We rent small assembly robots to workshops by the week, and their grippers come back dusty, knocked and with other fingers on. We want a pneumatic two-jaw parallel gripper for this fleet.

1. Quantity: 1,000 a year, at a works cost of at most 180 euros each.
2. Grip: 380 N over both jaws at 6 bar, with 2 mm of travel at each jaw and fingers up to 50 mm long.
3. Supply: filtered air at 4 to 6.5 bar. It must open fully at 4 bar.
4. Workpieces: up to 1.45 kg, held by friction between smooth steel faces (take 0.1). If the air fails it must not let go, and at least 80 N of grip must remain.
5. Closing time: 0.02 s.
6. Knocks: a static pull of 500 N on one jaw, square to its finger face.
7. Size and mass: within 75 x 35 x 55 mm without fingers and fittings, and at most 250 g.
8. Robot side: our plates take either the top (four M4 on 35 x 22 mm, two opposite corners with 6 H7 centring seats) or one long side (two M3 bolts 35 mm apart, with 6 H7 seats). Air comes through the plate, which we drill to suit, or through M5 fittings on the other long side.
9. Finger side: two M3 threads in each jaw, 12 mm apart, with 5 H7 seats.
10. Sensing: our 4 mm round magnetic switches must show open and closed.
11. Surroundings: indoor workshops, IP40, 5 million cycles between overhauls. Our own staff open the units, so any stored energy must be marked outside.
12. Maker: a precision machining shop. Tooling bought for this product may cost 15,000 euros in all, and one fitter assembles it.

The designer's answer:

**What the grip asks for**

The 380 N is the sum of both jaws, so each gives 190 N. A 1.45 kg workpiece weighs 14.2 N. At a friction of 0.1 the grip carries 0.1 x 380 = 38 N, 2.7 times the weight. The hard case for the guide is the long finger: 190 N acts about 61 mm below the point where the jaw is driven, which tilts the jaw with 11.6 N m.

**Decisions**

1. **One piston drives both jaws through a wedge.** Two opposed pistons would each need 190 / 0.6 = 317 mm2 from air alone, a 20 mm bore, before friction. They would also need two sets of seals and a link to keep the jaws in step. A single upright piston with a wedge hook centres the jaws by itself. The wedge has a T-shaped slide on each flank, so it pulls the jaws shut and pushes them open.

2. **The ramps lie 24 degrees from the piston axis.** A piston stroke of 4.7 mm then gives 4.7 x tan 24 = 2.09 mm at each jaw. The rod pulls with 301 N when closed (decisions 3 and 4), which is 301 / tan 24 = 676 N at the jaws without friction. The 380 N therefore needs 56% efficiency. At 35 degrees it would need 88%, which plain slides will not give. At 15 degrees the stroke grows to 7.8 mm and the height by about 6 mm, nearly all the room left, and the same spring would push with 87 + 7.3 x 7.8 = 144 N when open, close to the 158 N that air gives at 4 bar.

3. **The cylinder is an oval of 24 x 20 mm.** The switch slots come to 11.6 mm from the centre plane, so a round 24 mm bore would break into them. A round 20 mm bore fits, but with the same spring and efficiency it gives only about 320 N. The oval has 394 mm2, or 356 mm2 on the rod side: 214 N closing and 236 N opening at 6 bar.

4. **One coil spring holds the grip when the air fails.** It sits under the piston, inside a cup, so it adds little height. The wire is 1.8 mm, the outside 14.6 mm, with 7 active coils. It gives 87 N closed and 122 N open. Air at 4 bar opens with 394 x 0.4 = 158 N, which leaves 36 N for seal friction. A spring able to hold 1.45 kg on smooth 50 mm fingers would need about 134 N closed and so 168 N open, more than that air gives. I choose opening at 4 bar, at the price of the weaker hold. A pilot-operated check valve at the closing port therefore traps the air if the supply fails. It comes in the box as an M5 fitting, for the right port or for the plate's inlet where the air comes through the plate, and its pilot line branches off the opening hose. A tag at its hand vent warns of the trapped air. How long it holds is to be tested.

5. **Each jaw slides on three ribs a side, without rolling parts.** Small ball guides dent when a finger is knocked, and they cost more. The ribs bear over about 6.5 mm of total width and 29 mm of length at both ends of travel. The tilt gives 6 x 11,600 / (6.5 x 29²) = about 13 MPa. A single rib a side would have 4.3 mm of width and half as much pressure again.

6. **Each jaw is ground to its own body.** This leaves 0.01 mm of play after coating, without holding every body to that tolerance. The price is that jaws cannot be swapped between units.

7. **The rod guides the piston.** A boss rises 10.2 mm from the cylinder floor inside the spring. It guides the 6.97 mm rod, holds the rod seal and centres the spring. The piston has about 0.1 mm of room a side once coated, so only its seal touches the bore.

8. **Body and spring housing are aluminium 7075-T6, hard anodised.** In steel these two alone would weigh over 300 g. At 6.5 bar, air that reaches the gasket's outer edge lifts the housing with 560 x 0.65 = 364 N. Four M3 screws at 1.3 N m each clamp with 1.3 / (0.2 x 0.003) = 2.2 kN. Two sleeves, both at the back, locate the housing and let it seat one way only.

9. **Air runs in drillings, not hoses.** The left M5 port opens the jaws: its air rises through the gasket to the room above the piston. The right port closes them, through a cross drilling at the cylinder floor. Plugged M3 ports on top and at the back serve the robot plates. At 0.02 s a stroke, air moves through the 2 mm drillings at 356 x 235 / 3.14 = 27 m/s, which is slow for air.

10. **A ring magnet on the piston works the switches.** They sit in two C-shaped slots in front, and a clamped stop keeps one switch's position when it is replaced. There are no cables inside.

**Making 1,000 a year with little tooling**

- Body, housing and piston: milled from bar, as casting dies would use up the tooling money. The body's jaw grooves are broached. Threads are tapped 0.1 mm oversize, because the 25 µm coating takes 0.05 mm off the pitch diameter.
- Jaws and wedge: 16MnCr5, machined, case-hardened, then ground on the faces that slide. Between ribs the wheel reaches only the outer 0.55 mm of a flank, so the body's teeth are relieved 0.1 mm behind that.
- Cover and gasket: laser-cut, with no die to buy.
- Sensor stop: a small PA6 moulding. Label: cut on a steel-rule die.
- Sleeves: turned from stainless 303.
- Bought: screws, plugs, magnet, four-lobed piston seal, rod O-ring and check valve. The spring is coiled to our sizes.

**Building it, and opening it again**

1. Put the rod seal in its groove and slide the greased jaws in from the ends.
2. Push the wedge up from the jaw face. Its noses stop the jaws 5 mm out; pushed further, its slides enter both T-slots and draw the jaws in.
3. Screw on the cover and drop the spring over the boss.
4. Fit seal and magnet to the piston, hold it down in a fixture, and tighten its screw with threadlocker.
5. Add gasket, sleeves, housing and four screws, then plugs, sensor stop and label.
6. Test leakage, stroke, force and closing without air. Pack the check valve with its tag.

Shut off the air and open the valve's hand vent before loosening the plate or the housing. With the housing off, the wedge meets the body after 0.4 mm and holds the spring in. Only the piston screw releases it, so that step needs the fixture. The screw is an M3 x 16: with 14 mm in the rod, it still holds when the spring goes slack after 11.6 mm. An 8 mm one would let go after 6 mm, with 5.6 x 7.3 = 41 N still behind the piston. A warning is engraved on top. The rod seal needs the wedge taken out.

**Check against the brief**

- Cost: not costed. Plain guides, a single piston, bar stock and laser-cut sheet serve it; grinding each jaw to its body and the check valve work against it.
- Tooling within 15,000 euros: not costed. It has to buy the jaw broach, the label die and the sensor stop's mould.
- Travel: met as drawn. Once the play in the T-slots is taken up, it is 4.7 x tan 24 - 0.04 = 2.05 mm; a stroke of 4.5 mm would give 1.96 mm and miss by 0.04 mm. The tolerances of cylinder, tongue and piston, coating included, must therefore take no more than 0.1 mm off the stroke. The open wedge has 0.3 mm left above the cover.
- Grip of 380 N: to be tested on short fingers, where I estimate 358 to 394 N for friction of 0.12 to 0.10. Missed at 50 mm: each jaw is driven with 150.5 / tan(24 + 5.7) = 264 N, and friction of 0.1 on the tilted ribs leaves 264 / (1 + 0.2 x 61 / 19) = 161 N, or about 320 N for both. That still carries 1.45 kg twice over. At a friction of 0.12 it is 2 x 150.5 / tan(24 + 6.8) / (1 + 0.24 x 61 / 19) = 285 N, so the piston must grow to about 570 mm2, or 532 on the rod side: (532 x 0.6 + 87) x 285 / 301 = 385 N, still to be tested. This costs width and mass, and loads ribs and rod about a third more; its fit among screws and switch slots must still be checked.
- Opening at 4 bar: to be tested, with 36 N in hand before seal friction. The valve must be fitted for this test, as its pilot has to let the closing air out at 4 bar too.
- Grip without air: to be tested; estimated 103 to 114 N on short fingers and 320 x 87 / 301 = 92 N at 50 mm, against 80 N. At a friction of 0.12 it is only 285 x 87 / 301 = 82 N, which seal friction or a slightly weak spring can take below 80 N, so the spring must get stronger along with the piston.
- Holding 1.45 kg without air on smooth fingers: missed by the spring alone. About 1.1 kg holds on short fingers and 0.9 kg at 50 mm; the full load at 50 mm needs a friction of about 14.2 / 92 = 0.154 or shaped fingers. Hence the valve in decision 4: with it, the full load at 50 mm holds for as long as the trapped air keeps about (134 - 87) / 35.6 = 1.3 bar, and how long that is must be tested. The larger piston could open against 168 N, but this spring's wire would then work at 820 x 168 / 122 = 1,129 MPa. One of thicker wire has to be worked out, so that the hold doesn't end with the trapped air.
- Closing in 0.02 s: to be tested with the valve and the larger piston, as both slow the filling.
- Pull of 500 N: met, with 500 / (6.5 x 29) x (1 + 6 x 5.75 / 29) = about 6 MPa on the ribs. The body's lowest teeth, if they took it all, would bend at about 32 MPa; 7075-T6 yields near 500 MPa.
- Size: met as drawn, 65 x 30 x 48 mm closed; open, the jaws stand out at the ends and make it 67.8 mm long, against 75 x 35 x 55 mm. With the larger piston, the 35 mm of width must be checked.
- Mass: met as drawn. The pieces add up to an estimated 221 g of the 250 g allowed, where I aimed for 210 g. With the larger piston it is still to be shown: body and housing 5 mm wider add up to (65 x 18 + 42 x 29) x 5 x 0.0028 = 33 g, which would be 4 g too much, so metal must come off them elsewhere.
- Plates, fingers and fittings: met as drawn, with M4 on 35 x 22 mm on top and M3 bolts 35 mm apart at the back, both with 6 H7 seats, M3 12 mm apart with 5 H7 seats in the jaws, and M5 ports in front.
- One fitter: the fixture spares a second pair of hands; the hours for 1,000 a year have to be timed.
- Switches: they fit the slots; whether the magnet shows open and closed clearly is to be tested.
- IP40: met, as the gaps into the guide are about 0.2 mm and the limit is 1 mm. There are no wipers, so fine dust gets in; the life test must include it, with air at the purge ports if need be.
- 5 million cycles: to be tested. The spring works between about 590 and 820 MPa.
- Stored energy marked: met for the spring, by the engraving. For the trapped air it takes the tag at the valve's vent, which isn't in the model yet.

The rod is another weak spot. If one finger bears alone near the open end at 6.5 bar, I estimate that 420 N pushes the rod sideways, with some 50 MPa at the edge of its bore. That finger then presses with about 420 / 1.64 = 256 N, which loads the jaw's ribs a third more than in decision 5. Fingers should be set so that both touch. Rented units won't always be, and the larger piston adds a third, so the rod's bearing has to be recalculated for this and lengthened or bushed if it can't take it.

**Not ready to rent out: it can drop its load**

The model that follows doesn't have the larger piston, the valve or its tag yet. Two things above all hold up its release: that piston, because it reshapes the body, and the test of how long the valve holds, because people could be hurt. The spring, the mass, the rod's bearing, both costs and the other tests must be settled before it too.

design.py (build123d, millimetres) builds the pieces and their assembly, and ends with product, the parts list, where each made piece names the folder of its shop programs. Its other words: bodies: what moves as one, the first standing still; joins: how the copies of a body hold; joints: a tree, each at 0 in the pose drawn; stops: copies that meet at the end of a range; loops: pins that close a linkage; springs: their two ends; order: each copy with the way it comes from, and how far; show: about six seconds of the product at work; along: threaded on before the wire is fixed; yearly: how many are made in a year; spec: the ratings, loads, sizes and flows of such a product; aside: pushed off its place meanwhile; drives: what moves each axis; tools: tool points with their payload.

FILE: design.py
"""Pneumatic two-jaw parallel gripper, size 50: 2 mm a jaw, 380 N, held closed by a spring.

X is jaw travel, -Y the port face, Z the piston axis."""

from collections import namedtuple
from math import cos, pi, radians, sin, sqrt, tan

from build123d import *


# Holes
Thread = namedtuple("Thread", "d depth drilled")  # size, length of thread, depth of the tap drill
PITCH = {2: 0.4, 3: 0.5, 4: 0.7, 5: 0.8}
DRILL_POINT = 140
MOUTH = 0.15  # chamfer at a hole's mouth
LEAD_IN = 0.3  # chamfer where a piece is fed in
EDGE = 0.2  # break of an edge round a face
SEAM = 0.15  # break of the body's edges along the housing
CORNER = 0.3  # break of an upright corner
M3_CLEAR = 3.4
COAT_UM = 25  # hard anodising; half of it grows outward
COAT_ROOM = 0.03  # an H7 seat is reamed so much over, for the hard anodising
TAP_OVER = 0.1  # hard-anodised threads are cut with taps so much over 6H on the pitch diameter, and gauge 6H once coated

# Body; its heights count from the jaw face
BODY_L, BODY_W, BODY_H = 65, 30, 31
GUIDE_H = 18
NECK_L = 42
BEVEL_L, BEVEL_W = 4.7, 2.2
FACE_CHAMFER, END_CHAMFER = 2.5, 0.6  # round the jaw face: its long edges, its ends
END_BREAK = 0.4  # of the upright corners between bevels and end faces
STEP_L, STEP_DEPTH = 28, 5
STEP_Z = BODY_H - STEP_DEPTH
END_HOLE, END_HOLE_Y, END_HOLE_Z = Thread(2, 4, 5.5), 9.25, 10.8  # for accessories

# Multi-tooth guide
CHANNEL_W, CHANNEL_H = 10.3, 12.5
GROOVES_W = 15
RIB_Z, RIB_PITCH = 6.3, 3.1
RIB_H, RIB_TIP, RIB_FLANK = 2.3, 0.7, 17
GUIDE_PLAY = 0.01  # each jaw is ground to its anodised body, stays with it, and runs in PTFE grease
RIB_PLAY = (GUIDE_PLAY + COAT_UM / 1000) / 2  # on each flank before anodising
RIB_LAND, TOOTH_RELIEF = 0.55, 0.1  # between the ribs the wheel reaches this much of a flank, and the body's teeth clear the rest
RIB_LEVELS = [RIB_Z + k * RIB_PITCH for k in (-1, 0, 1)]

# Mounting: M4 on 35 x 22 and 6 H7 seats for centring sleeves, on top and at the back
MOUNT_X, MOUNT_Y = 17.5, 11
MOUNT_THREAD = 4
MOUNT_THREAD_L = 8
CENTRING_D = 6 + COAT_ROOM
CENTRING_DEPTH = 3
CENTRED_MOUNTS = [(-MOUNT_X, -MOUNT_Y), (MOUNT_X, MOUNT_Y)]
PLAIN_MOUNTS = [(-MOUNT_X, MOUNT_Y), (MOUNT_X, -MOUNT_Y)]
BOLT_BORE_D, BOLT_BORE_DEPTH = 5.8, 12  # for M3 bolts from the jaw face
SIDE_BORE_Z = 16.5
SIDE_BORE_D, SIDE_BORE_DEPTH = 6, 8  # in front, for the heads of M3 bolts

# Cylinder
BORE_L, BORE_W = 24, 20
FLOOR_Z = 15.8
BOSS_D = 10.6  # rises to the step: it guides the rod, carries its seal and centres the spring
ROD_SIZE = 7
ROD_BORE = ROD_SIZE + COAT_ROOM
ROD_CORD = 1.2  # O-ring 7 x 1.2
ROD_GROOVE_D, ROD_GROOVE_W, ROD_GROOVE_Z = 9, 1.6, 24  # leaves 8.7 of bearing below it
WEDGE_ROOM_L, WEDGE_ROOM_W, WEDGE_ROOM_R, WEDGE_ROOM_Z = 24, 8.6, 2.7, 14.2
STROKE = 4.7  # the play in the T-slots takes 0.04 off the jaws' travel
SEAL_LEAD = 30  # degrees of the bore's lead-in

# Air: M5 fittings in front, M3 direct ports on top and behind
PORT, PORT_X, PORT_Z = Thread(5, 5.4, 6.7), 12, 21
BACK_PORT = Thread(3, 4, 6.7)
TOP_PORT = Thread(3, 4, 5.5)
AIR_D = 2
RISER_X, RISER_Y = 11.5, 9
RISERS = [(sx * RISER_X, sy * RISER_Y) for sx in (-1, 1) for sy in (-1, 1)]
CROSS_PLUG, CROSS_X, CROSS_Z = Thread(3, 4, 5.2), 10.8, 16.4
CROSS_DEPTH = 12
PURGE = Thread(5, 6.5, 7.8)  # opens into the middle groove of the guide
FEED_SLOT_D, FEED_SLOT_W, FEED_SLOT_Z = 14, 2, 2  # joins the risers of port A to the cylinder
FEED_SLOT_X, FEED_SLOT_Y = -6.4, 4.5
PLUG_SINK = 0.2
SMALL_PLUG_L, LARGE_PLUG_L = 3, 5

# C-slots for 4 mm magnetic switches
SLOT_D, SLOT_X, SLOT_Y, SLOT_END_Z = 4.2, 2.5, -13.7, 11.3
SLOT_ENTRY_D, SLOT_ENTRY_DEPTH = 4.3, 3.5
SLOTS = [(-SLOT_X, SLOT_Y), (SLOT_X, SLOT_Y)]
STOP_D, STOP_L, STOP_Z = 4, 5.6, 19.1
STOP_SCREW_D, STOP_SCREW_L = 2, 3  # the slot's depth leaves it 1.4 diameters of thread; a 60 N clamp shears that at 5 MPa
SLOT_LIP = sqrt((SLOT_D / 2) ** 2 - (BODY_W / 2 + SLOT_Y) ** 2)
STOP_FLAT = sqrt((STOP_D / 2) ** 2 - SLOT_LIP**2)  # its screw pushes the stop against both lips of the slot

# Label
LABEL_L, LABEL_W, LABEL_T = 20, 5.2, 0.3
LABEL_X, LABEL_Z, LABEL_GAP = -16.2, 7.2, 0.15

# Spring housing; its heights count from the faces that sit on the body
HOUSING_H = 16
TONGUE_L, TONGUE_H = 27.6, 4.9
POCKET_D, POCKET_Z = 20, 14  # the ends of the oval piston stop on its rim
SCREW_Y, SCREW_BORE_D = 4.5, 6
SCREW_SEAT_Z, SCREW_L = 6, 12
SCREW_HOLE = Thread(3, 7, 8.5)
SCREWS = [(sx * MOUNT_X, sy * SCREW_Y) for sx in (-1, 1) for sy in (-1, 1)]
SLEEVE_D, SLEEVE_L, SLEEVE_PLAY, SLEEVE_LEAD, SLEEVE_SEAT = 5, 4.8, 0.05, 0.6, 2.5
SLEEVES = [(-MOUNT_X, MOUNT_Y), (MOUNT_X, MOUNT_Y)]  # both at the back, so that the housing seats one way only

# Engraved warning of the loaded spring
SIGN_SIDE, SIGN_R, SIGN_Y = 15, 0.7, -1
SIGN_LINE, SIGN_DEPTH = 0.3, 0.12
SIGN_STROKES = [
    [(0, 5.8), (0, 2.2)],
    [(-3.2, 1), (3.2, 1)],
    [(-3.2, -4.4), (3.2, -4.4)],
    [(1.8 * (-1) ** k, 0.4 - 0.6 * k) for k in range(8)],
    *[[(s * 3.4, -3.8), (s * 3.4, 0.3), (s * 2.8, -0.6)] for s in (-1, 1)],
]

# Gasket
GASKET_L, GASKET_W, GASKET_T = 27.2, 22.4, 1  # a narrow ring of calendered sheet, 1 +-0.1, squeezed by a quarter
EAR_R, EAR_FILLET, EAR_HOLE = 2.2, 1, 2.4  # an ear round each riser, whose hole allows for the bulge
GASKET_SEAT, GASKET_GAP = 0.65, 0.05  # its wall backs the gasket all round, at the sensor slots too
GASKET_SEAT_R = EAR_R + GASKET_GAP
GASKET_SEAT_L, GASKET_SEAT_W = 2 * (RISER_X + GASKET_SEAT_R), GASKET_W + 2 * GASKET_GAP
GASKET_Z = STEP_Z - GASKET_SEAT
GASKET_SQUEEZE = GASKET_T - (BODY_H - TONGUE_H - GASKET_Z)

# Base jaw; its heights count from the finger pad, its lengths from the inner end
JAW_L, JAW_W, JAW_H = 31.5, 10, 13.4
JAW_PROUD = 1
JAW_X = 0.3  # from the centre, closed
PAD_X, PAD_H = 11.5, 2.4
RIB_BEVEL = 1.3
FINGER_XS = (15.5, 27.5)
FINGER_HOLE, FINGER_SEAT_D, FINGER_SEAT_DEPTH = Thread(3, 8, 10), 5, 2.5  # M3 with a 5 H7 centring seat
T_SLOT_W, T_NECK_W = 8.2, 4.4
RAMP_PLAY, HOOK_GAP = 0.02, 0.3

# Wedge hook; its heights count from the shoulder under the rod
RAMP = 24  # degrees from the piston axis
HEAD_L, HEAD_W, HEAD_H, WEB_W = 19.6, 7.9, 7.6, 4
CORE_FACE, GROOVE_W, SLIDE_T = 3.8, 2.8, 2.8  # square to the ramps
HOOK_FACE = CORE_FACE + GROOVE_W
PUSH_FACE = HOOK_FACE + SLIDE_T
NOSE_H = 1  # the web stands so far above the slides, as a stop for the jaws at assembly
SLIDE_LEAD, SLIDE_LEAD_L = 0.4, 0.8  # leads a slide under the jaw's hooks
ROD_D, ROD_LEAD = ROD_SIZE - 0.03, 0.8
ROD_RELIEF_D, ROD_RELIEF_W = 6.5, 0.9  # run-out for the grinding wheel
ROD_HOLE = Thread(3, 15.5, 17.5)
WEDGE_Z = 13.8
JAW_STROKE = STROKE * tan(radians(RAMP))

# Piston; its heights count from the underside
PISTON_PLAY = 0.12  # a side: the rod guides the piston, and only its seal touches the bore
PISTON_Z = FLOOR_Z + STROKE
PISTON_T = BODY_H - TONGUE_H - PISTON_Z
REBATE_W, REBATE_H = 0.5, 1  # round the flange's top, which rises into the gasket: room for the rubber's bulge
PISTON_H, CUP_D, CUP_BORE, CUP_DEPTH, CUP_CHAMFER = 24, 16.9, 15, 20, 1
PILOT_D, PILOT_DEPTH = ROD_SIZE + 0.01, 2  # centres the piston on the ground rod
ROD_L = PISTON_Z + CUP_DEPTH + PILOT_DEPTH - WEDGE_Z
SEAL_CORD, SEAL_DEPTH, SEAL_GROOVE_W, SEAL_Z = 1.78, 1.5, 2.2, 3  # four-lobed ring AS568-018
MAGNET_D, MAGNET_BORE, MAGNET_H = 19, 17, 3  # a ring on the flange, which travels just above the sensor stop
PISTON_SCREW_L, PISTON_SINK_D = 16, 6.72  # ISO 10642 M3, long enough to hold until the spring is slack

# Spring, from the cylinder floor into the piston's cup; its ends are closed and ground
SPRING_D, SPRING_WIRE, SPRING_COILS, SPRING_FREE = 14.6, 1.8, 7, 36.7  # 87 N closed, 122 N open and 3.8 from solid
SPRING_L = PISTON_Z + CUP_DEPTH - FLOOR_Z

# Cover over the wedge
COVER_L, COVER_W, COVER_R, COVER_T = 22.8, 24.2, 3, 1.5
COVER_SEAT, COVER_GAP = 1.2, 0.2
COVER_SCREWS = [(sx * 7.5, sy * 9.3) for sx in (-1, 1) for sy in (-1, 1)]
COVER_HOLE, COVER_CLEAR, COVER_SINK_D, COVER_SCREW_L = Thread(2, 4.5, 6), 2.4, 4.48, 5  # ISO 10642 M2

# Ratings
BAR, MAX_BAR = 6, 6.5
GRIP_N, PAYLOAD_KG, JAW_LOAD_N, CLOSING_S = 380, 1.45, 500, 0.02
PISTON_AREA = pi * BORE_W**2 / 4 + (BORE_L - BORE_W) * BORE_W
ROD_SIDE_AREA = PISTON_AREA - pi * ROD_D**2 / 4

BASE = (Align.CENTER, Align.CENTER, Align.MIN)
TOP = (Align.CENTER, Align.CENTER, Align.MAX)
FRONT = Plane.XZ.offset(BODY_W / 2)
BACK = Plane.XZ.offset(-BODY_W / 2).reverse()


def tap_drill(d):
    return d - PITCH[d]


def drill_tip(d):
    return d / 2 / tan(radians(DRILL_POINT / 2))


def tapped(thread):
    """The steps of a tapped blind hole."""
    return (thread.d, thread.depth), (tap_drill(thread.d), thread.drilled)


def drill(spots, toward, *steps, mouth=MOUTH, point=True):
    """Cuts a hole of (diameter, depth) steps at each spot of the face that looks `toward`."""
    r, depth = steps[0][0] / 2, 0
    outline = [(0, 0), (r + mouth, 0)] if mouth else [(0, 0)]
    for d, end in steps:
        outline += [(d / 2, -max(depth, mouth)), (d / 2, -end)]
        depth = end
    outline.append((0, -depth - point * drill_tip(steps[-1][0])))
    with BuildPart(mode=Mode.PRIVATE) as cutter:
        with BuildSketch(Plane.XZ):
            Polygon(*outline, align=None)
        revolve(axis=Axis.Z)
    with Locations(*[Plane(spot, z_dir=toward) for spot in spots]):
        add(cutter.part, mode=Mode.SUBTRACT)


def at_height(points, z):
    return [(x, y, z) for x, y in points]


def cut_corners(length, width, dx, dy):
    """A rectangle with bevelled corners, clockwise."""
    x, y = length / 2, width / 2
    return [(dx - x, y), (x - dx, y), (x, y - dy), (x, dy - y), (x - dx, -y), (dx - x, -y), (-x, dy - y), (-x, y - dy)]


def guide_plan():
    """The guide section from above, clockwise."""
    x, y = BODY_L / 2, BODY_W / 2 - BEVEL_W
    corner = [(x - BEVEL_L, y + BEVEL_W), (x - END_BREAK, y + END_BREAK * BEVEL_W / BEVEL_L), (x, y - END_BREAK)]
    end = corner + [(u, -v) for u, v in reversed(corner)]
    return end + [(-u, -v) for u, v in end]


def rib_half(y, play=0):
    """Half a rib's thickness at y from the centre plane."""
    return RIB_TIP / 2 + (JAW_W / 2 + RIB_H - y) * tan(radians(RIB_FLANK)) + play / cos(radians(RIB_FLANK))


def between_ribs(z, way):
    """Whether the flank above (1) or below (-1) the rib at z faces another rib."""
    return z != RIB_LEVELS[-1 if way > 0 else 0]


def toothed(core, over, bottom, top, lift=0, play=0, relief=0):
    """The section of the guide: a core with three trapezoid ribs a side."""
    root, tip, land = core / 2, over / 2, JAW_W / 2 + RIB_H - RIB_LAND
    side = [(root, bottom)]
    for z in RIB_LEVELS:
        for way in (-1, 1):
            flank = [(tip, play), (land, play), (land - relief, play + relief), (root, play + relief)] if relief and between_ribs(z, way) else [(tip, play), (root, play)]
            side += [(y, z + lift + way * rib_half(y, gap)) for y, gap in flank[::way]]
    side.append((root, top))
    return side + [(-y, z) for y, z in reversed(side)]


def channel_section():
    return toothed(CHANNEL_W, GROOVES_W, 0, CHANNEL_H, play=RIB_PLAY, relief=TOOTH_RELIEF)


def ramp_x(face, z):
    """Where a ramp face, `face` from the wedge's origin, passes the wedge's height z."""
    return face / cos(radians(RAMP)) + z * tan(radians(RAMP))


def ramp_band(inner, outer, bottom, top, side=1):
    """The strip between two ramp faces."""
    corners = ((inner, bottom), (outer, bottom), (outer, top), (inner, top))
    return [(side * ramp_x(face, z), z) for face, z in corners][::side]


def make_body():
    up, down = (0, 0, 1), (0, 0, -1)
    with BuildPart() as body:
        # Guide section and neck
        with BuildSketch():
            Polygon(*guide_plan()[::-1], align=None)
        extrude(amount=GUIDE_H)
        chamfer(body.edges().group_by(Axis.Z)[-1], CORNER)
        chamfer(body.edges().group_by(Axis.Z)[0], END_CHAMFER)
        with BuildSketch(Plane.XY.offset(GUIDE_H - CORNER)):
            Polygon(*cut_corners(NECK_L, BODY_W, CORNER, CORNER)[::-1], align=None)
        extrude(amount=BODY_H - GUIDE_H + CORNER)
        with BuildSketch(Plane.YZ):
            with Locations((-BODY_W / 2, 0), (BODY_W / 2, 0)):
                RegularPolygon(FACE_CHAMFER, 4)
        extrude(amount=BODY_L / 2, both=True, mode=Mode.SUBTRACT)

        # Jaw channel
        with BuildSketch(Plane.YZ):
            Polygon(*channel_section(), align=None)
        extrude(amount=BODY_L / 2, both=True, mode=Mode.SUBTRACT)
        with BuildSketch(Plane.XY.offset(CHANNEL_H)):
            RectangleRounded(WEDGE_ROOM_L, WEDGE_ROOM_W, WEDGE_ROOM_R)
        extrude(amount=WEDGE_ROOM_Z - CHANNEL_H, mode=Mode.SUBTRACT)
        with BuildSketch():
            RectangleRounded(COVER_L + 2 * COVER_GAP, COVER_W + 2 * COVER_GAP, COVER_R + COVER_GAP)
        extrude(amount=COVER_SEAT, mode=Mode.SUBTRACT)
        drill(at_height(COVER_SCREWS, COVER_SEAT), down, *tapped(COVER_HOLE))

        # Step for the tongue, with the gasket's seat
        with Locations((0, 0, STEP_Z)):
            Box(STEP_L, BODY_W, STEP_DEPTH, align=BASE, mode=Mode.SUBTRACT)
        chamfer(body.edges().group_by(Axis.Z)[-1], SEAM)
        chamfer(body.edges().filter_by(Axis.X).filter_by_position(Axis.Z, STEP_Z - SEAM, STEP_Z + SEAM), SEAM)
        with BuildSketch(Plane.XY.offset(STEP_Z)):
            RectangleRounded(GASKET_SEAT_L, GASKET_SEAT_W, GASKET_SEAT_R)
        extrude(amount=-GASKET_SEAT, mode=Mode.SUBTRACT)

        # Oval cylinder, boss, rod bore and seal groove
        with BuildSketch(Plane.XY.offset(FLOOR_Z)):
            SlotOverall(BORE_L, BORE_W)
        extrude(amount=GASKET_Z - FLOOR_Z, mode=Mode.SUBTRACT)
        with BuildSketch(Plane.XY.offset(GASKET_Z)):
            SlotOverall(BORE_L + 2 * LEAD_IN, BORE_W + 2 * LEAD_IN)
        extrude(amount=-LEAD_IN / tan(radians(SEAL_LEAD)), taper=SEAL_LEAD, mode=Mode.SUBTRACT)
        with Locations((0, 0, FLOOR_Z)):
            Cylinder(BOSS_D / 2, STEP_Z - FLOOR_Z, align=BASE)
        chamfer(body.edges().filter_by(GeomType.CIRCLE).filter_by(lambda e: abs(e.radius - BOSS_D / 2) < MOUTH).sort_by(Axis.Z)[-1], LEAD_IN)
        drill([(0, 0, WEDGE_ROOM_Z)], down, (ROD_BORE, STEP_Z - WEDGE_ROOM_Z), mouth=LEAD_IN, point=False)
        drill([(0, 0, STEP_Z)], up, (ROD_BORE, STEP_Z - ROD_GROOVE_Z), mouth=LEAD_IN, point=False)
        with Locations((0, 0, ROD_GROOVE_Z)):
            Cylinder(ROD_GROOVE_D / 2, ROD_GROOVE_W, mode=Mode.SUBTRACT)

        # Bolt holes, sleeve seats and the threads of the housing screws
        drill(at_height(CENTRED_MOUNTS + PLAIN_MOUNTS, 0), down, (BOLT_BORE_D, BOLT_BORE_DEPTH), (M3_CLEAR, BODY_H), mouth=0, point=False)
        drill(at_height(SLEEVES, BODY_H), up, (SLEEVE_D, SLEEVE_SEAT), mouth=LEAD_IN, point=False)
        drill(at_height(SCREWS, BODY_H), up, *tapped(SCREW_HOLE))

        # Side mounting bores, purge ports, cross drillings and air ports on both long faces
        for side, bore, port in ((-1, (SIDE_BORE_D, SIDE_BORE_DEPTH), PORT), (1, (CENTRING_D, CENTRING_DEPTH), BACK_PORT)):
            y, out = side * BODY_W / 2, (0, side, 0)
            drill([(x, y, SIDE_BORE_Z) for x in (-MOUNT_X, MOUNT_X)], out, bore, (M3_CLEAR, BODY_W / 2), mouth=LEAD_IN, point=False)
            drill([(0, y, RIB_Z)], out, *tapped(PURGE))
            drill([(CROSS_X, y, CROSS_Z)], out, *tapped(CROSS_PLUG))
            drill([(CROSS_X, y, CROSS_Z)], out, (AIR_D, CROSS_DEPTH), mouth=0)
            drill([(x, y, PORT_Z) for x in (-PORT_X, PORT_X)], out, *tapped(port), mouth=LEAD_IN)

        # Risers: those of port A start at the ports, those of port B go down to the cross drillings
        for x, y in RISERS:
            drill([(x, y, GASKET_Z)], up, (AIR_D, GASKET_Z - (PORT_Z if x < 0 else CROSS_Z)), mouth=0)

        # Sensor slots, label pocket and the threads in the end faces
        drill(at_height(SLOTS, STEP_Z), up, (SLOT_D, STEP_Z - SLOT_END_Z), mouth=0)
        drill([(x, -BODY_W / 2, SLOT_END_Z) for x, _ in SLOTS], (0, -1, 0), (SLOT_ENTRY_D, SLOT_ENTRY_DEPTH), point=False)
        with BuildSketch(FRONT):
            with Locations((LABEL_X, LABEL_Z)):
                SlotOverall(LABEL_L + 2 * LABEL_GAP, LABEL_W + 2 * LABEL_GAP)
        extrude(amount=-LABEL_T, mode=Mode.SUBTRACT)
        for side in (-1, 1):
            drill([(side * BODY_L / 2, y, END_HOLE_Z) for y in (-END_HOLE_Y, END_HOLE_Y)], (side, 0, 0), *tapped(END_HOLE), mouth=LEAD_IN)
    return body.part


def make_spring_housing():
    up, down = (0, 0, 1), (0, 0, -1)
    with BuildPart() as housing:
        # Block and tongue
        with BuildSketch():
            Polygon(*cut_corners(NECK_L, BODY_W, CORNER, CORNER)[::-1], align=None)
        extrude(amount=HOUSING_H)
        chamfer(housing.edges().group_by(Axis.Z)[-1], EDGE)
        Box(TONGUE_L, BODY_W, TONGUE_H, align=TOP)
        chamfer(housing.edges().group_by(Axis.Z)[0], EDGE)

        # Room for the piston's cup and magnet
        drill([(0, 0, -TONGUE_H)], down, (POCKET_D, TONGUE_H + POCKET_Z), point=False)

        # Direct ports, and the way from port A into the room
        top_ports = [(x, y) for x, y in RISERS if y > 0]
        drill(at_height(top_ports, HOUSING_H), up, *tapped(TOP_PORT))
        drill(at_height(top_ports, -TONGUE_H), down, (AIR_D, TONGUE_H + HOUSING_H - TOP_PORT.drilled), mouth=0)
        drill([(-RISER_X, -RISER_Y, -TONGUE_H)], down, (AIR_D, TONGUE_H + FEED_SLOT_Z + FEED_SLOT_W), mouth=0)
        with Locations(*[(FEED_SLOT_X, s * FEED_SLOT_Y, FEED_SLOT_Z) for s in (-1, 1)]):
            Cylinder(FEED_SLOT_D / 2, FEED_SLOT_W, mode=Mode.SUBTRACT)

        # Mounting threads, counterbores of the housing screws, sleeve seats
        core = (tap_drill(MOUNT_THREAD), HOUSING_H)
        drill(at_height(PLAIN_MOUNTS, HOUSING_H), up, (MOUNT_THREAD, MOUNT_THREAD_L), core, point=False)
        drill(at_height(CENTRED_MOUNTS, HOUSING_H), up, (CENTRING_D, CENTRING_DEPTH), (MOUNT_THREAD, CENTRING_DEPTH + MOUNT_THREAD_L), core, point=False)
        drill(at_height(SCREWS, HOUSING_H), up, (SCREW_BORE_D, HOUSING_H - SCREW_SEAT_Z), (M3_CLEAR, HOUSING_H), point=False)
        drill(at_height(SLEEVES, 0), down, (SLEEVE_D, SLEEVE_SEAT), mouth=LEAD_IN, point=False)

        # Sensor slots
        drill(at_height(SLOTS, HOUSING_H), up, (SLOT_D, HOUSING_H + TONGUE_H), point=False)

        # Warning sign
        with BuildSketch(Plane.XY.offset(HOUSING_H)) as sign:
            for grow, mode in ((SIGN_LINE / 2, Mode.ADD), (-SIGN_LINE / 2, Mode.SUBTRACT)):
                with BuildSketch(mode=mode) as triangle:
                    with Locations((0, SIGN_Y)):
                        RegularPolygon(SIGN_SIDE / sqrt(3) + 2 * grow, 3, rotation=90)
                    fillet(triangle.vertices(), SIGN_R + grow)
            for stroke in SIGN_STROKES:
                for a, b in zip(stroke, stroke[1:]):
                    SlotCenterPoint((Vector(a) + Vector(b)) / 2, b, SIGN_LINE)
        extrude(sign.sketch, amount=-SIGN_DEPTH, dir=up, mode=Mode.SUBTRACT)
    return housing.part


def jaw_plan():
    """The jaw from above, with the bevelled ends of its ribs, clockwise."""
    return [(x + JAW_L / 2, y) for x, y in cut_corners(JAW_L, JAW_W + 2 * RIB_H, RIB_BEVEL, RIB_H)]


def make_base_jaw():
    wedge_z = JAW_PROUD + WEDGE_Z
    with BuildPart() as jaw:
        # Ribbed bar, stepped down to pass the cover
        with BuildSketch(Plane.YZ):
            Polygon(*toothed(JAW_W, JAW_W + 2 * RIB_H, 0, JAW_H, lift=JAW_PROUD), align=None)
        extrude(amount=JAW_L)
        with BuildSketch():
            Polygon(*jaw_plan()[::-1], align=None)
        extrude(amount=JAW_H, mode=Mode.INTERSECT)
        Box(PAD_X, JAW_W, PAD_H, align=(Align.MIN, Align.CENTER, Align.MIN), mode=Mode.SUBTRACT)

        # Slanted T-slot: room for the wedge's core, the neck between the hooks, the way for its slide
        bands = (
            (-PUSH_FACE, CORE_FACE + HOOK_GAP, T_SLOT_W),
            (CORE_FACE, HOOK_FACE, T_NECK_W),
            (HOOK_FACE - RAMP_PLAY, PUSH_FACE + RAMP_PLAY, T_SLOT_W),
        )
        for inner, outer, width in bands:
            with BuildSketch(Plane.XZ):
                with Locations((-JAW_X, wedge_z)):
                    Polygon(*ramp_band(inner, outer, -wedge_z, 0), align=None)
            extrude(amount=width / 2, both=True, mode=Mode.SUBTRACT)

        # Finger screws
        drill([(x, 0, 0) for x in FINGER_XS], (0, 0, -1), (FINGER_SEAT_D, FINGER_SEAT_DEPTH), *tapped(FINGER_HOLE), mouth=LEAD_IN)
    return jaw.part


def head_outline():
    """The wedge's head from the front, counter-clockwise."""
    tip_z = (HEAD_L / 2 - ramp_x(PUSH_FACE, 0)) / tan(radians(RAMP))
    side = [(ramp_x(PUSH_FACE, -HEAD_H), -HEAD_H), (HEAD_L / 2, tip_z), (HEAD_L / 2, 0)]
    return side + [(-x, z) for x, z in reversed(side)]


def slide_edge(bottom, stock=0):
    """Up a slide's hook face and over its lead-in."""
    corners = ((HOOK_FACE - stock, bottom), (HOOK_FACE - stock, -NOSE_H - SLIDE_LEAD_L), (HOOK_FACE + SLIDE_LEAD, -NOSE_H))
    return [(ramp_x(face, z), z) for face, z in corners]


def make_wedge_hook():
    with BuildPart() as wedge:
        # Roof-shaped head; the grooves leave two T-shaped slides, whose upper ends lead into the jaws
        with BuildSketch(Plane.XZ):
            Polygon(*head_outline(), align=None)
        extrude(amount=HEAD_W / 2, both=True)
        groove = [*slide_edge(-HEAD_H), (HEAD_L / 2, -NOSE_H), (HEAD_L / 2, 0), *[(ramp_x(CORE_FACE, z), z) for z in (0, -HEAD_H)]]
        with BuildSketch(Plane.XZ.offset(WEB_W / 2), Plane.XZ.offset(-HEAD_W / 2)):
            Polygon(*groove, align=None)
            mirror(about=Plane.YZ)
        extrude(amount=(HEAD_W - WEB_W) / 2, mode=Mode.SUBTRACT)
        tops = wedge.edges().filter_by(Axis.X).filter_by_position(Axis.Z, -NOSE_H - EDGE, -NOSE_H + EDGE).group_by(Axis.Y)
        chamfer(tops[0] + tops[-1], LEAD_IN)

        # Rod, with a taper that opens the seal
        r, relief = ROD_D / 2, ROD_RELIEF_D / 2
        with BuildSketch(Plane.XZ):
            Polygon((0, 0), (relief, 0), (relief, ROD_RELIEF_W), (r, ROD_RELIEF_W), (r, ROD_L - ROD_LEAD), (r - LEAD_IN, ROD_L), (0, ROD_L), align=None)
        revolve(axis=Axis.Z)
        drill([(0, 0, ROD_L)], (0, 0, 1), *tapped(ROD_HOLE))
    return wedge.part


def make_piston():
    with BuildPart() as piston:
        # Oval flange with its rebate and the seal's groove
        with BuildSketch():
            SlotOverall(BORE_L - 2 * PISTON_PLAY, BORE_W - 2 * PISTON_PLAY)
        extrude(amount=PISTON_T - REBATE_H)
        chamfer(piston.edges().group_by(Axis.Z)[0], LEAD_IN)
        with BuildSketch(Plane.XY.offset(PISTON_T - REBATE_H)):
            SlotOverall(BORE_L - 2 * (PISTON_PLAY + REBATE_W), BORE_W - 2 * (PISTON_PLAY + REBATE_W))
        extrude(amount=REBATE_H)
        with BuildSketch(Plane.XY.offset(SEAL_Z)):
            SlotOverall(BORE_L, BORE_W)
            SlotOverall(BORE_L - 2 * SEAL_DEPTH, BORE_W - 2 * SEAL_DEPTH, mode=Mode.SUBTRACT)
        extrude(amount=SEAL_GROOVE_W / 2, both=True, mode=Mode.SUBTRACT)

        # Cup for the spring, with the rod's seat and the screw's countersink
        with Locations((0, 0, PISTON_T)):
            Cylinder(CUP_D / 2, PISTON_H - PISTON_T, align=BASE)
        chamfer(piston.edges().group_by(Axis.Z)[-1], CUP_CHAMFER)
        drill([(0, 0, 0)], (0, 0, -1), (CUP_BORE, CUP_DEPTH), mouth=LEAD_IN, point=False)
        drill([(0, 0, CUP_DEPTH)], (0, 0, -1), (PILOT_D, PILOT_DEPTH), mouth=0, point=False)
        drill([(0, 0, PISTON_H)], (0, 0, 1), (M3_CLEAR, PISTON_H - CUP_DEPTH), mouth=(PISTON_SINK_D - M3_CLEAR) / 2, point=False)
    return piston.part


def make_spring():
    with BuildPart() as spring:
        Cylinder(SPRING_D / 2, SPRING_L, align=BASE)
        Hole(SPRING_D / 2 - SPRING_WIRE)
    return spring.part


def sleeve_side():
    r = (SLEEVE_D - SLEEVE_PLAY) / 2
    return [(r - LEAD_IN, 0), (r, SLEEVE_LEAD), (r, SLEEVE_L - SLEEVE_LEAD), (r - LEAD_IN, SLEEVE_L)]


def make_locating_sleeve():
    with BuildPart() as sleeve:
        with BuildSketch(Plane.XZ):
            Polygon((0, 0), *sleeve_side(), (0, SLEEVE_L), align=None)
        revolve(axis=Axis.Z)
        Hole(M3_CLEAR / 2)
    return sleeve.part


def make_gasket():
    with BuildPart() as gasket:
        with BuildSketch() as outline:
            SlotOverall(GASKET_L, GASKET_W)
            with Locations(*RISERS):
                Circle(EAR_R)
            ear_roots = [v for v in outline.vertices() if BORE_W / 4 < abs(v.X) < GASKET_L / 2 - EDGE and abs(v.Y) > BORE_W / 4]
            fillet(ear_roots, EAR_FILLET)
            SlotOverall(BORE_L + 2 * LEAD_IN, BORE_W + 2 * LEAD_IN, mode=Mode.SUBTRACT)
            with Locations(*RISERS):
                Circle(EAR_HOLE / 2, mode=Mode.SUBTRACT)
        extrude(amount=GASKET_T)
    return gasket.part


def make_cover():
    with BuildPart() as cover:
        with BuildSketch():
            RectangleRounded(COVER_L, COVER_W, COVER_R)
        extrude(amount=COVER_T)
        drill(at_height(COVER_SCREWS, 0), (0, 0, -1), (COVER_CLEAR, COVER_T), mouth=(COVER_SINK_D - COVER_CLEAR) / 2, point=False)
    return cover.part


def make_sensor_stop(hole=STOP_SCREW_D):
    """It lies along Y; its flat, toward +Z, is flush with the port face."""
    with BuildPart() as stop:
        with BuildSketch(Plane.XZ):
            Circle(STOP_D / 2)
        extrude(amount=STOP_L / 2, both=True)
        split(bisect_by=Plane.XY.offset(STOP_FLAT), keep=Keep.BOTTOM)
        Hole(hole / 2)
    return stop.part


def make_label():
    with BuildPart() as label:
        with BuildSketch():
            SlotOverall(LABEL_L, LABEL_W)
        extrude(amount=LABEL_T)
    return label.part


# Bought parts


def hex_socket(z, across, depth):
    with BuildSketch(Plane.XY.offset(z), mode=Mode.PRIVATE) as key:
        RegularPolygon(across / 2, 6, major_radius=False)
    extrude(key.sketch, amount=-depth, mode=Mode.SUBTRACT)


def make_housing_screw():
    """ISO 4762 M3."""
    with BuildPart() as screw:
        Cylinder(5.5 / 2, 3, align=BASE)
        Cylinder(3 / 2, SCREW_L, align=TOP)
        chamfer(screw.edges().group_by(Axis.Z)[-1], 0.25)
        chamfer(screw.edges().group_by(Axis.Z)[0], 0.35)
        hex_socket(3, 2.5, 1.65)
    return screw.part


def make_countersunk_screw(d, length, head, key):
    """ISO 10642."""
    with BuildPart() as screw:
        Cone(d / 2, head / 2, (head - d) / 2, align=TOP)
        Cylinder(d / 2, length, align=TOP)
        chamfer(screw.edges().group_by(Axis.Z)[0], d / 10)
        hex_socket(0, key, 0.44 * d)
    return screw.part


def make_stop_screw():
    """ISO 4026 M2."""
    with BuildPart() as screw:
        Cylinder(STOP_SCREW_D / 2, STOP_SCREW_L, align=TOP)
        chamfer(screw.edges().group_by(Axis.Z)[0], 0.24)
        hex_socket(0, 0.9, 1.2)
    return screw.part


def make_plug(d, length, socket):
    """DIN 34827 set screw with a hexalobular socket."""
    with BuildPart() as plug:
        Cylinder(d / 2, length, align=TOP)
        chamfer(plug.edges().filter_by(GeomType.CIRCLE), 0.6 * PITCH[d])
        with BuildSketch():
            Circle(socket / 2)
            with PolarLocations(0.54 * socket, 6):
                Circle(0.18 * socket, mode=Mode.SUBTRACT)
        extrude(amount=-length / 2, mode=Mode.SUBTRACT)
    return plug.part


def make_o_ring(bore, cord):
    with BuildPart() as ring:
        Torus((bore + cord) / 2, cord / 2)
    return ring.part


def make_piston_seal():
    """A round four-lobed ring, as it lies in the oval groove."""
    radius, lobe = (BORE_W - SEAL_DEPTH) / 2, SEAL_CORD / 5
    with BuildPart() as seal:
        with BuildSketch(mode=Mode.PRIVATE) as track:
            SlotCenterToCenter(BORE_L - BORE_W, 2 * radius)
        with BuildSketch(Plane.YZ):
            with Locations((radius, 0)):
                Rectangle(SEAL_CORD - 1.5 * lobe, SEAL_CORD - 1.5 * lobe)
                with GridLocations(SEAL_CORD - 2 * lobe, SEAL_CORD - 2 * lobe, 2, 2):
                    Circle(lobe)
        sweep(path=track.wire())
    return seal.part


def make_magnet():
    with BuildPart() as magnet:
        Cylinder(MAGNET_D / 2, MAGNET_H, align=BASE)
        Hole(MAGNET_BORE / 2)
        chamfer(magnet.edges().filter_by(GeomType.CIRCLE), 0.15)
    return magnet.part


def on_body(x=0, y=0, z=0, toward=(0, 0, 1)):
    """A place in the body's sizes, with the piece's Z turned `toward`."""
    return Plane((x, y, z + JAW_PROUD), x_dir=(1, 0, 0), z_dir=toward).location


if __name__ == "__main__":
    front, back, down = (0, -1, 0), (0, 1, 0), (0, 0, -1)
    plug_y = BODY_W / 2 - PLUG_SINK
    base_jaw, sleeve, housing_screw = make_base_jaw(), make_locating_sleeve(), make_housing_screw()
    cover_screw = make_countersunk_screw(2, COVER_SCREW_L, COVER_SINK_D, 1.3)
    air_plug, purge_plug = make_plug(3, SMALL_PLUG_L, 1.75), make_plug(5, LARGE_PLUG_L, 2.8)
    assembly = Compound(children=[
        on_body() * make_body(),  # Body-1
        on_body(z=BODY_H) * make_spring_housing(),  # Spring housing-1
        Pos(JAW_X, 0, 0) * base_jaw,  # Base jaw-1
        Rot(0, 0, 180) * Pos(JAW_X, 0, 0) * base_jaw,  # Base jaw-2
        on_body(z=WEDGE_Z) * make_wedge_hook(),  # Wedge hook-1
        on_body(z=PISTON_Z) * make_piston(),  # Piston-1
        on_body(z=FLOOR_Z) * make_spring(),  # Spring-1
        on_body(z=GASKET_Z - GASKET_SQUEEZE / 2) * make_gasket(),  # Gasket-1
        on_body(z=COVER_SEAT - COVER_T) * make_cover(),  # Cover-1
        on_body(-SLOT_X, STOP_FLAT - BODY_W / 2, STOP_Z, front) * make_sensor_stop(),  # Sensor stop-1
        on_body(LABEL_X, LABEL_T - BODY_W / 2, LABEL_Z, front) * make_label(),  # Label-1
        *[on_body(x, y, BODY_H - SLEEVE_SEAT) * sleeve for x, y in SLEEVES],  # Locating sleeve
        on_body(z=PISTON_Z + SEAL_Z) * make_piston_seal(),  # Piston seal-1
        on_body(z=ROD_GROOVE_Z) * make_o_ring(ROD_SIZE, ROD_CORD),  # Rod seal-1
        on_body(z=PISTON_Z + PISTON_T) * make_magnet(),  # Magnet-1
        on_body(z=PISTON_Z + PISTON_H) * make_countersunk_screw(3, PISTON_SCREW_L, PISTON_SINK_D, 2),  # Piston screw-1
        *[on_body(x, y, BODY_H + SCREW_SEAT_Z) * housing_screw for x, y in SCREWS],  # Housing screw
        *[on_body(x, y, COVER_SEAT - COVER_T, down) * cover_screw for x, y in COVER_SCREWS],  # Cover screw
        *[on_body(x, RISER_Y, BODY_H + HOUSING_H - PLUG_SINK) * air_plug for x in (-RISER_X, RISER_X)],  # Air plug
        on_body(CROSS_X, -plug_y, CROSS_Z, front) * air_plug,  # Air plug-3
        on_body(CROSS_X, plug_y, CROSS_Z, back) * air_plug,  # Air plug-4
        *[on_body(x, plug_y, PORT_Z, back) * air_plug for x in (-PORT_X, PORT_X)],  # Air plug
        on_body(0, -plug_y, RIB_Z, front) * purge_plug,  # Purge plug-1
        on_body(0, plug_y, RIB_Z, back) * purge_plug,  # Purge plug-2
        on_body(-SLOT_X, SLOT_Y + SLOT_D / 2 - STOP_SCREW_L, STOP_Z, front) * make_stop_screw(),  # Stop screw-1
    ])


def copies(piece, *numbers):
    return [f"{piece}-{n}" for n in numbers]


def point(x=0, y=0, z=0):
    return [x, y, z + JAW_PROUD]


def plug_thread(d, length):
    return [{"male": True, "d": d, "pitch": PITCH[d], "from": [0, 0, 0], "to": [0, 0, -length]}]


OLIVE = "#7f7a58 anodised aluminium"
PAD_CENTRE = [JAW_X + sum(FINGER_XS) / 2, 0, 0]
RAMP_Z = WEDGE_Z - HEAD_H / 2
RAMP_X = ramp_x(HOOK_FACE + SLIDE_T / 2, -HEAD_H / 2)
JAW_ENTRY = HEAD_L / 2 - ramp_x(PUSH_FACE, PAD_H - JAW_PROUD - WEDGE_Z)  # how far out a jaw stands against the wedge's nose

product = {
    "name": "Pneumatic two-jaw parallel gripper, size 50, spring-closed",
    "yearly": 1000,
    "pieces": {
        "Body": {"folder": "body", "material": "aluminium 7075-T6", "finish": OLIVE},
        "Spring housing": {"folder": "spring_housing", "material": "aluminium 7075-T6", "finish": OLIVE},
        "Base jaw": {"folder": "base_jaw", "material": "case-hardening steel 16MnCr5", "finish": "steel"},
        "Wedge hook": {"folder": "wedge_hook", "material": "case-hardening steel 16MnCr5", "finish": "steel"},
        "Piston": {"folder": "piston", "material": "aluminium 6061-T6", "finish": OLIVE},
        "Spring": {"folder": "spring", "material": "spring steel", "finish": "blackened steel"},
        "Gasket": {"folder": "gasket", "material": "rubber NBR", "finish": "black rubber"},
        "Cover": {"folder": "cover", "material": "steel DC01", "finish": "blackened steel"},
        "Sensor stop": {"folder": "sensor_stop", "material": "PA6", "finish": "black plastic"},
        "Label": {"folder": "label", "material": "PET", "finish": "#1560b0 plastic"},
        "Locating sleeve": {"folder": "locating_sleeve", "material": "stainless steel 303", "finish": "stainless steel"},
        "Piston seal": {"bought": "X-ring seal 18.77 x 1.78 NBR 70 (AS568-018)", "material": "rubber NBR", "finish": "black rubber", "grams": 0.2},
        "Rod seal": {"bought": "ORING 7x1.2", "material": "rubber NBR"},
        "Magnet": {"bought": "ring magnet 19 x 17 x 3, bonded NdFeB, magnetised along its axis, 120 C", "finish": "black plastic", "grams": 1},
        "Piston screw": {"bought": "ISO10642 M3x16"},
        "Housing screw": {"bought": "ISO4762 M3x12", "finish": "blackened steel"},
        "Cover screw": {"bought": "ISO10642 M2x5"},
        "Stop screw": {"bought": "ISO4026 M2x3"},
        "Air plug": {"bought": "hexalobular set screw DIN 34827 M3x3 A2, sealant coated", "material": "stainless steel 304", "finish": "stainless steel",
                     "grams": 0.12, "threads": plug_thread(3, SMALL_PLUG_L)},
        "Purge plug": {"bought": "hexalobular set screw DIN 34827 M5x5 A2, sealant coated", "material": "stainless steel 304", "finish": "stainless steel",
                       "grams": 0.6, "threads": plug_thread(5, LARGE_PLUG_L)},
    },
    "bodies": {
        "frame": ["Body-1"],
        "piston": ["Piston-1", "Wedge hook-1", "Piston screw-1", "Piston seal-1", "Magnet-1"],
        "right jaw": ["Base jaw-1"],
        "left jaw": ["Base jaw-2"],
    },
    "joins": [["Magnet-1", "Piston-1", "glue"], ["Label-1", "Body-1", "glue"]],
    "joints": [
        {"name": "piston", "type": "slide", "on": "frame", "moves": "piston", "at": point(z=ROD_GROOVE_Z), "axis": [0, 0, -1], "range": [0, STROKE]},
        {"name": "right jaw", "type": "slide", "on": "frame", "moves": "right jaw", "at": point(JAW_L / 2, 0, RIB_Z), "axis": [1, 0, 0], "range": [0, JAW_STROKE]},
        {"name": "left jaw", "type": "slide", "on": "frame", "moves": "left jaw", "at": point(-JAW_L / 2, 0, RIB_Z), "axis": [-1, 0, 0], "range": [0, JAW_STROKE]},
    ],
    "stops": [
        {"joint": "piston", "at": 0, "between": ["Piston-1", "Spring housing-1"]},
        {"joint": "piston", "at": STROKE, "between": ["Piston-1", "Body-1"]},
    ],
    "loops": [
        {"between": [jaw, "piston"], "type": "slot", "at": point(s * RAMP_X, 0, RAMP_Z), "axis": [0, 1, 0], "along": [s * sin(radians(RAMP)), 0, cos(radians(RAMP))]}
        for jaw, s in (("right jaw", 1), ("left jaw", -1))
    ],
    "springs": [{"copy": "Spring-1", "from": ["frame", point(z=FLOOR_Z)], "to": ["piston", point(z=FLOOR_Z + SPRING_L)]}],
    # Supply: air at 4 to 6.5 bar from an outside 5/2 valve; port A (left) opens, port B (right) closes through the check valve from the box, and the spring closes when both are vented.
    # There is no electric rail and no cable: the user's magnetic switches go into the C-slots and sense the piston's magnet.
    # The rating is the air's pull on the rod side; the spring adds to it.
    "drives": [{"joint": "piston", "by": ["Body-1", "Piston-1"], "rated": round(ROD_SIDE_AREA * BAR / 10), "peak": round(ROD_SIDE_AREA * MAX_BAR / 10),
                "speed": round(STROKE / CLOSING_S)}],
    "tools": [{"on": "Base jaw-1", "at": PAD_CENTRE, "payload_kg": PAYLOAD_KG}],
    "order": [
        {"put": ["Body-1"]},
        {"put": ["Rod seal-1"], "from": [0, 0, 1], "travel": 20},
        {"put": ["Base jaw-1"], "from": [1, 0, 0], "travel": 35},
        {"put": ["Base jaw-2"], "from": [-1, 0, 0], "travel": 35},
        # The rod runs in its bore until the wedge's noses stand between the jaws, which are pushed against them;
        # as the wedge rises on, its slides enter both T-slots and draw the jaws in. The cover then keeps it there.
        {"put": ["Wedge hook-1"], "from": [0, 0, -1], "travel": 45, "aside": {"Base jaw-1": [JAW_ENTRY, 0, 0], "Base jaw-2": [-JAW_ENTRY, 0, 0]}},
        {"put": ["Cover-1"], "from": [0, 0, -1], "travel": 10},
        {"put": copies("Cover screw", 1, 2, 3, 4), "from": [0, 0, -1], "travel": 10},
        {"put": ["Spring-1"], "from": [0, 0, 1], "travel": 30},
        {"group": "piston", "steps": [
            {"put": ["Piston-1"]},
            {"put": ["Piston seal-1"], "from": [0, 0, -1], "travel": 8},
            {"put": ["Magnet-1"], "from": [0, 0, 1], "travel": 22},
        ]},
        # A fixture holds the piston down on the spring until its screw is tight; the threadlocker also seals the head's cone and the rod's end
        {"put": ["@piston"], "from": [0, 0, 1], "travel": 30},
        {"put": ["Piston screw-1"], "from": [0, 0, 1], "travel": 20},
        {"put": ["Gasket-1"], "from": [0, 0, 1], "travel": 25},
        {"put": copies("Locating sleeve", 1, 2), "from": [0, 0, 1], "travel": 20},
        {"put": ["Spring housing-1"], "from": [0, 0, 1], "travel": 25},
        {"put": copies("Housing screw", 1, 2, 3, 4), "from": [0, 0, 1], "travel": 25},
        {"put": copies("Air plug", 1, 2), "from": [0, 0, 1], "travel": 8},
        {"put": ["Air plug-3", "Purge plug-1"], "from": [0, -1, 0], "travel": 8},
        {"put": [*copies("Air plug", 4, 5, 6), "Purge plug-2"], "from": [0, 1, 0], "travel": 8},
        {"put": ["Sensor stop-1"], "from": [0, 0, 1], "travel": 35},
        {"put": ["Stop screw-1"], "from": [0, -1, 0], "travel": 8},
        {"put": ["Label-1"], "from": [0, -1, 0], "travel": 5},
    ],
    "show": [
        {"move": {"piston": STROKE}, "seconds": 1.2},
        {"move": {"piston": STROKE / 4}, "seconds": 1},
        {"move": {"piston": STROKE / 4}, "seconds": 0.8},
        {"move": {"piston": STROKE}, "seconds": 0.8},
        {"move": {"piston": 0}, "seconds": 0.8},
        {"move": {"piston": STROKE}, "seconds": 0.6},
        {"move": {"piston": 0}, "seconds": 0.8},
    ],
    "spec": {
        "size": [BODY_L, BODY_W, JAW_PROUD + BODY_H + HOUSING_H],
        "grams": 210,
        "ip": 40,
        "mates": [["Body-1", "M5"], ["Spring housing-1", "M4"], ["Base jaw-1", "M3"]],
        "work": [{"drive": "piston", "by": "fluid", "out": jaw, "travel": 2, "newtons": GRIP_N / 2, "rated": round(ROD_SIDE_AREA * BAR / 10)} for jaw in ("right jaw", "left jaw")],
        "loads": [
            {"in": "Body-1", "bar": MAX_BAR},
            {"in": "Spring housing-1", "bar": MAX_BAR},
            {"on": "Base jaw-1", "newtons": JAW_LOAD_N, "way": [0, 0, -1], "at": PAD_CENTRE},
            {"on": "Base jaw-2", "newtons": GRIP_N / 2, "way": [-1, 0, 0], "at": [-PAD_CENTRE[0], 0, 0]},
        ],
        "flows": [
            {"of": "air", "bar": BAR, "in": point(-PORT_X, 1 - BODY_W / 2, PORT_Z), "out": point(-(POCKET_D + CUP_D) / 4, 0, BODY_H + FEED_SLOT_Z), "bore": 1.5},
            {"of": "air", "bar": BAR, "in": point(PORT_X, 1 - BODY_W / 2, PORT_Z), "out": point((BORE_L + SPRING_D) / 4, 0, FLOOR_Z + STROKE / 2), "bore": 1.5},
        ],
    },
}
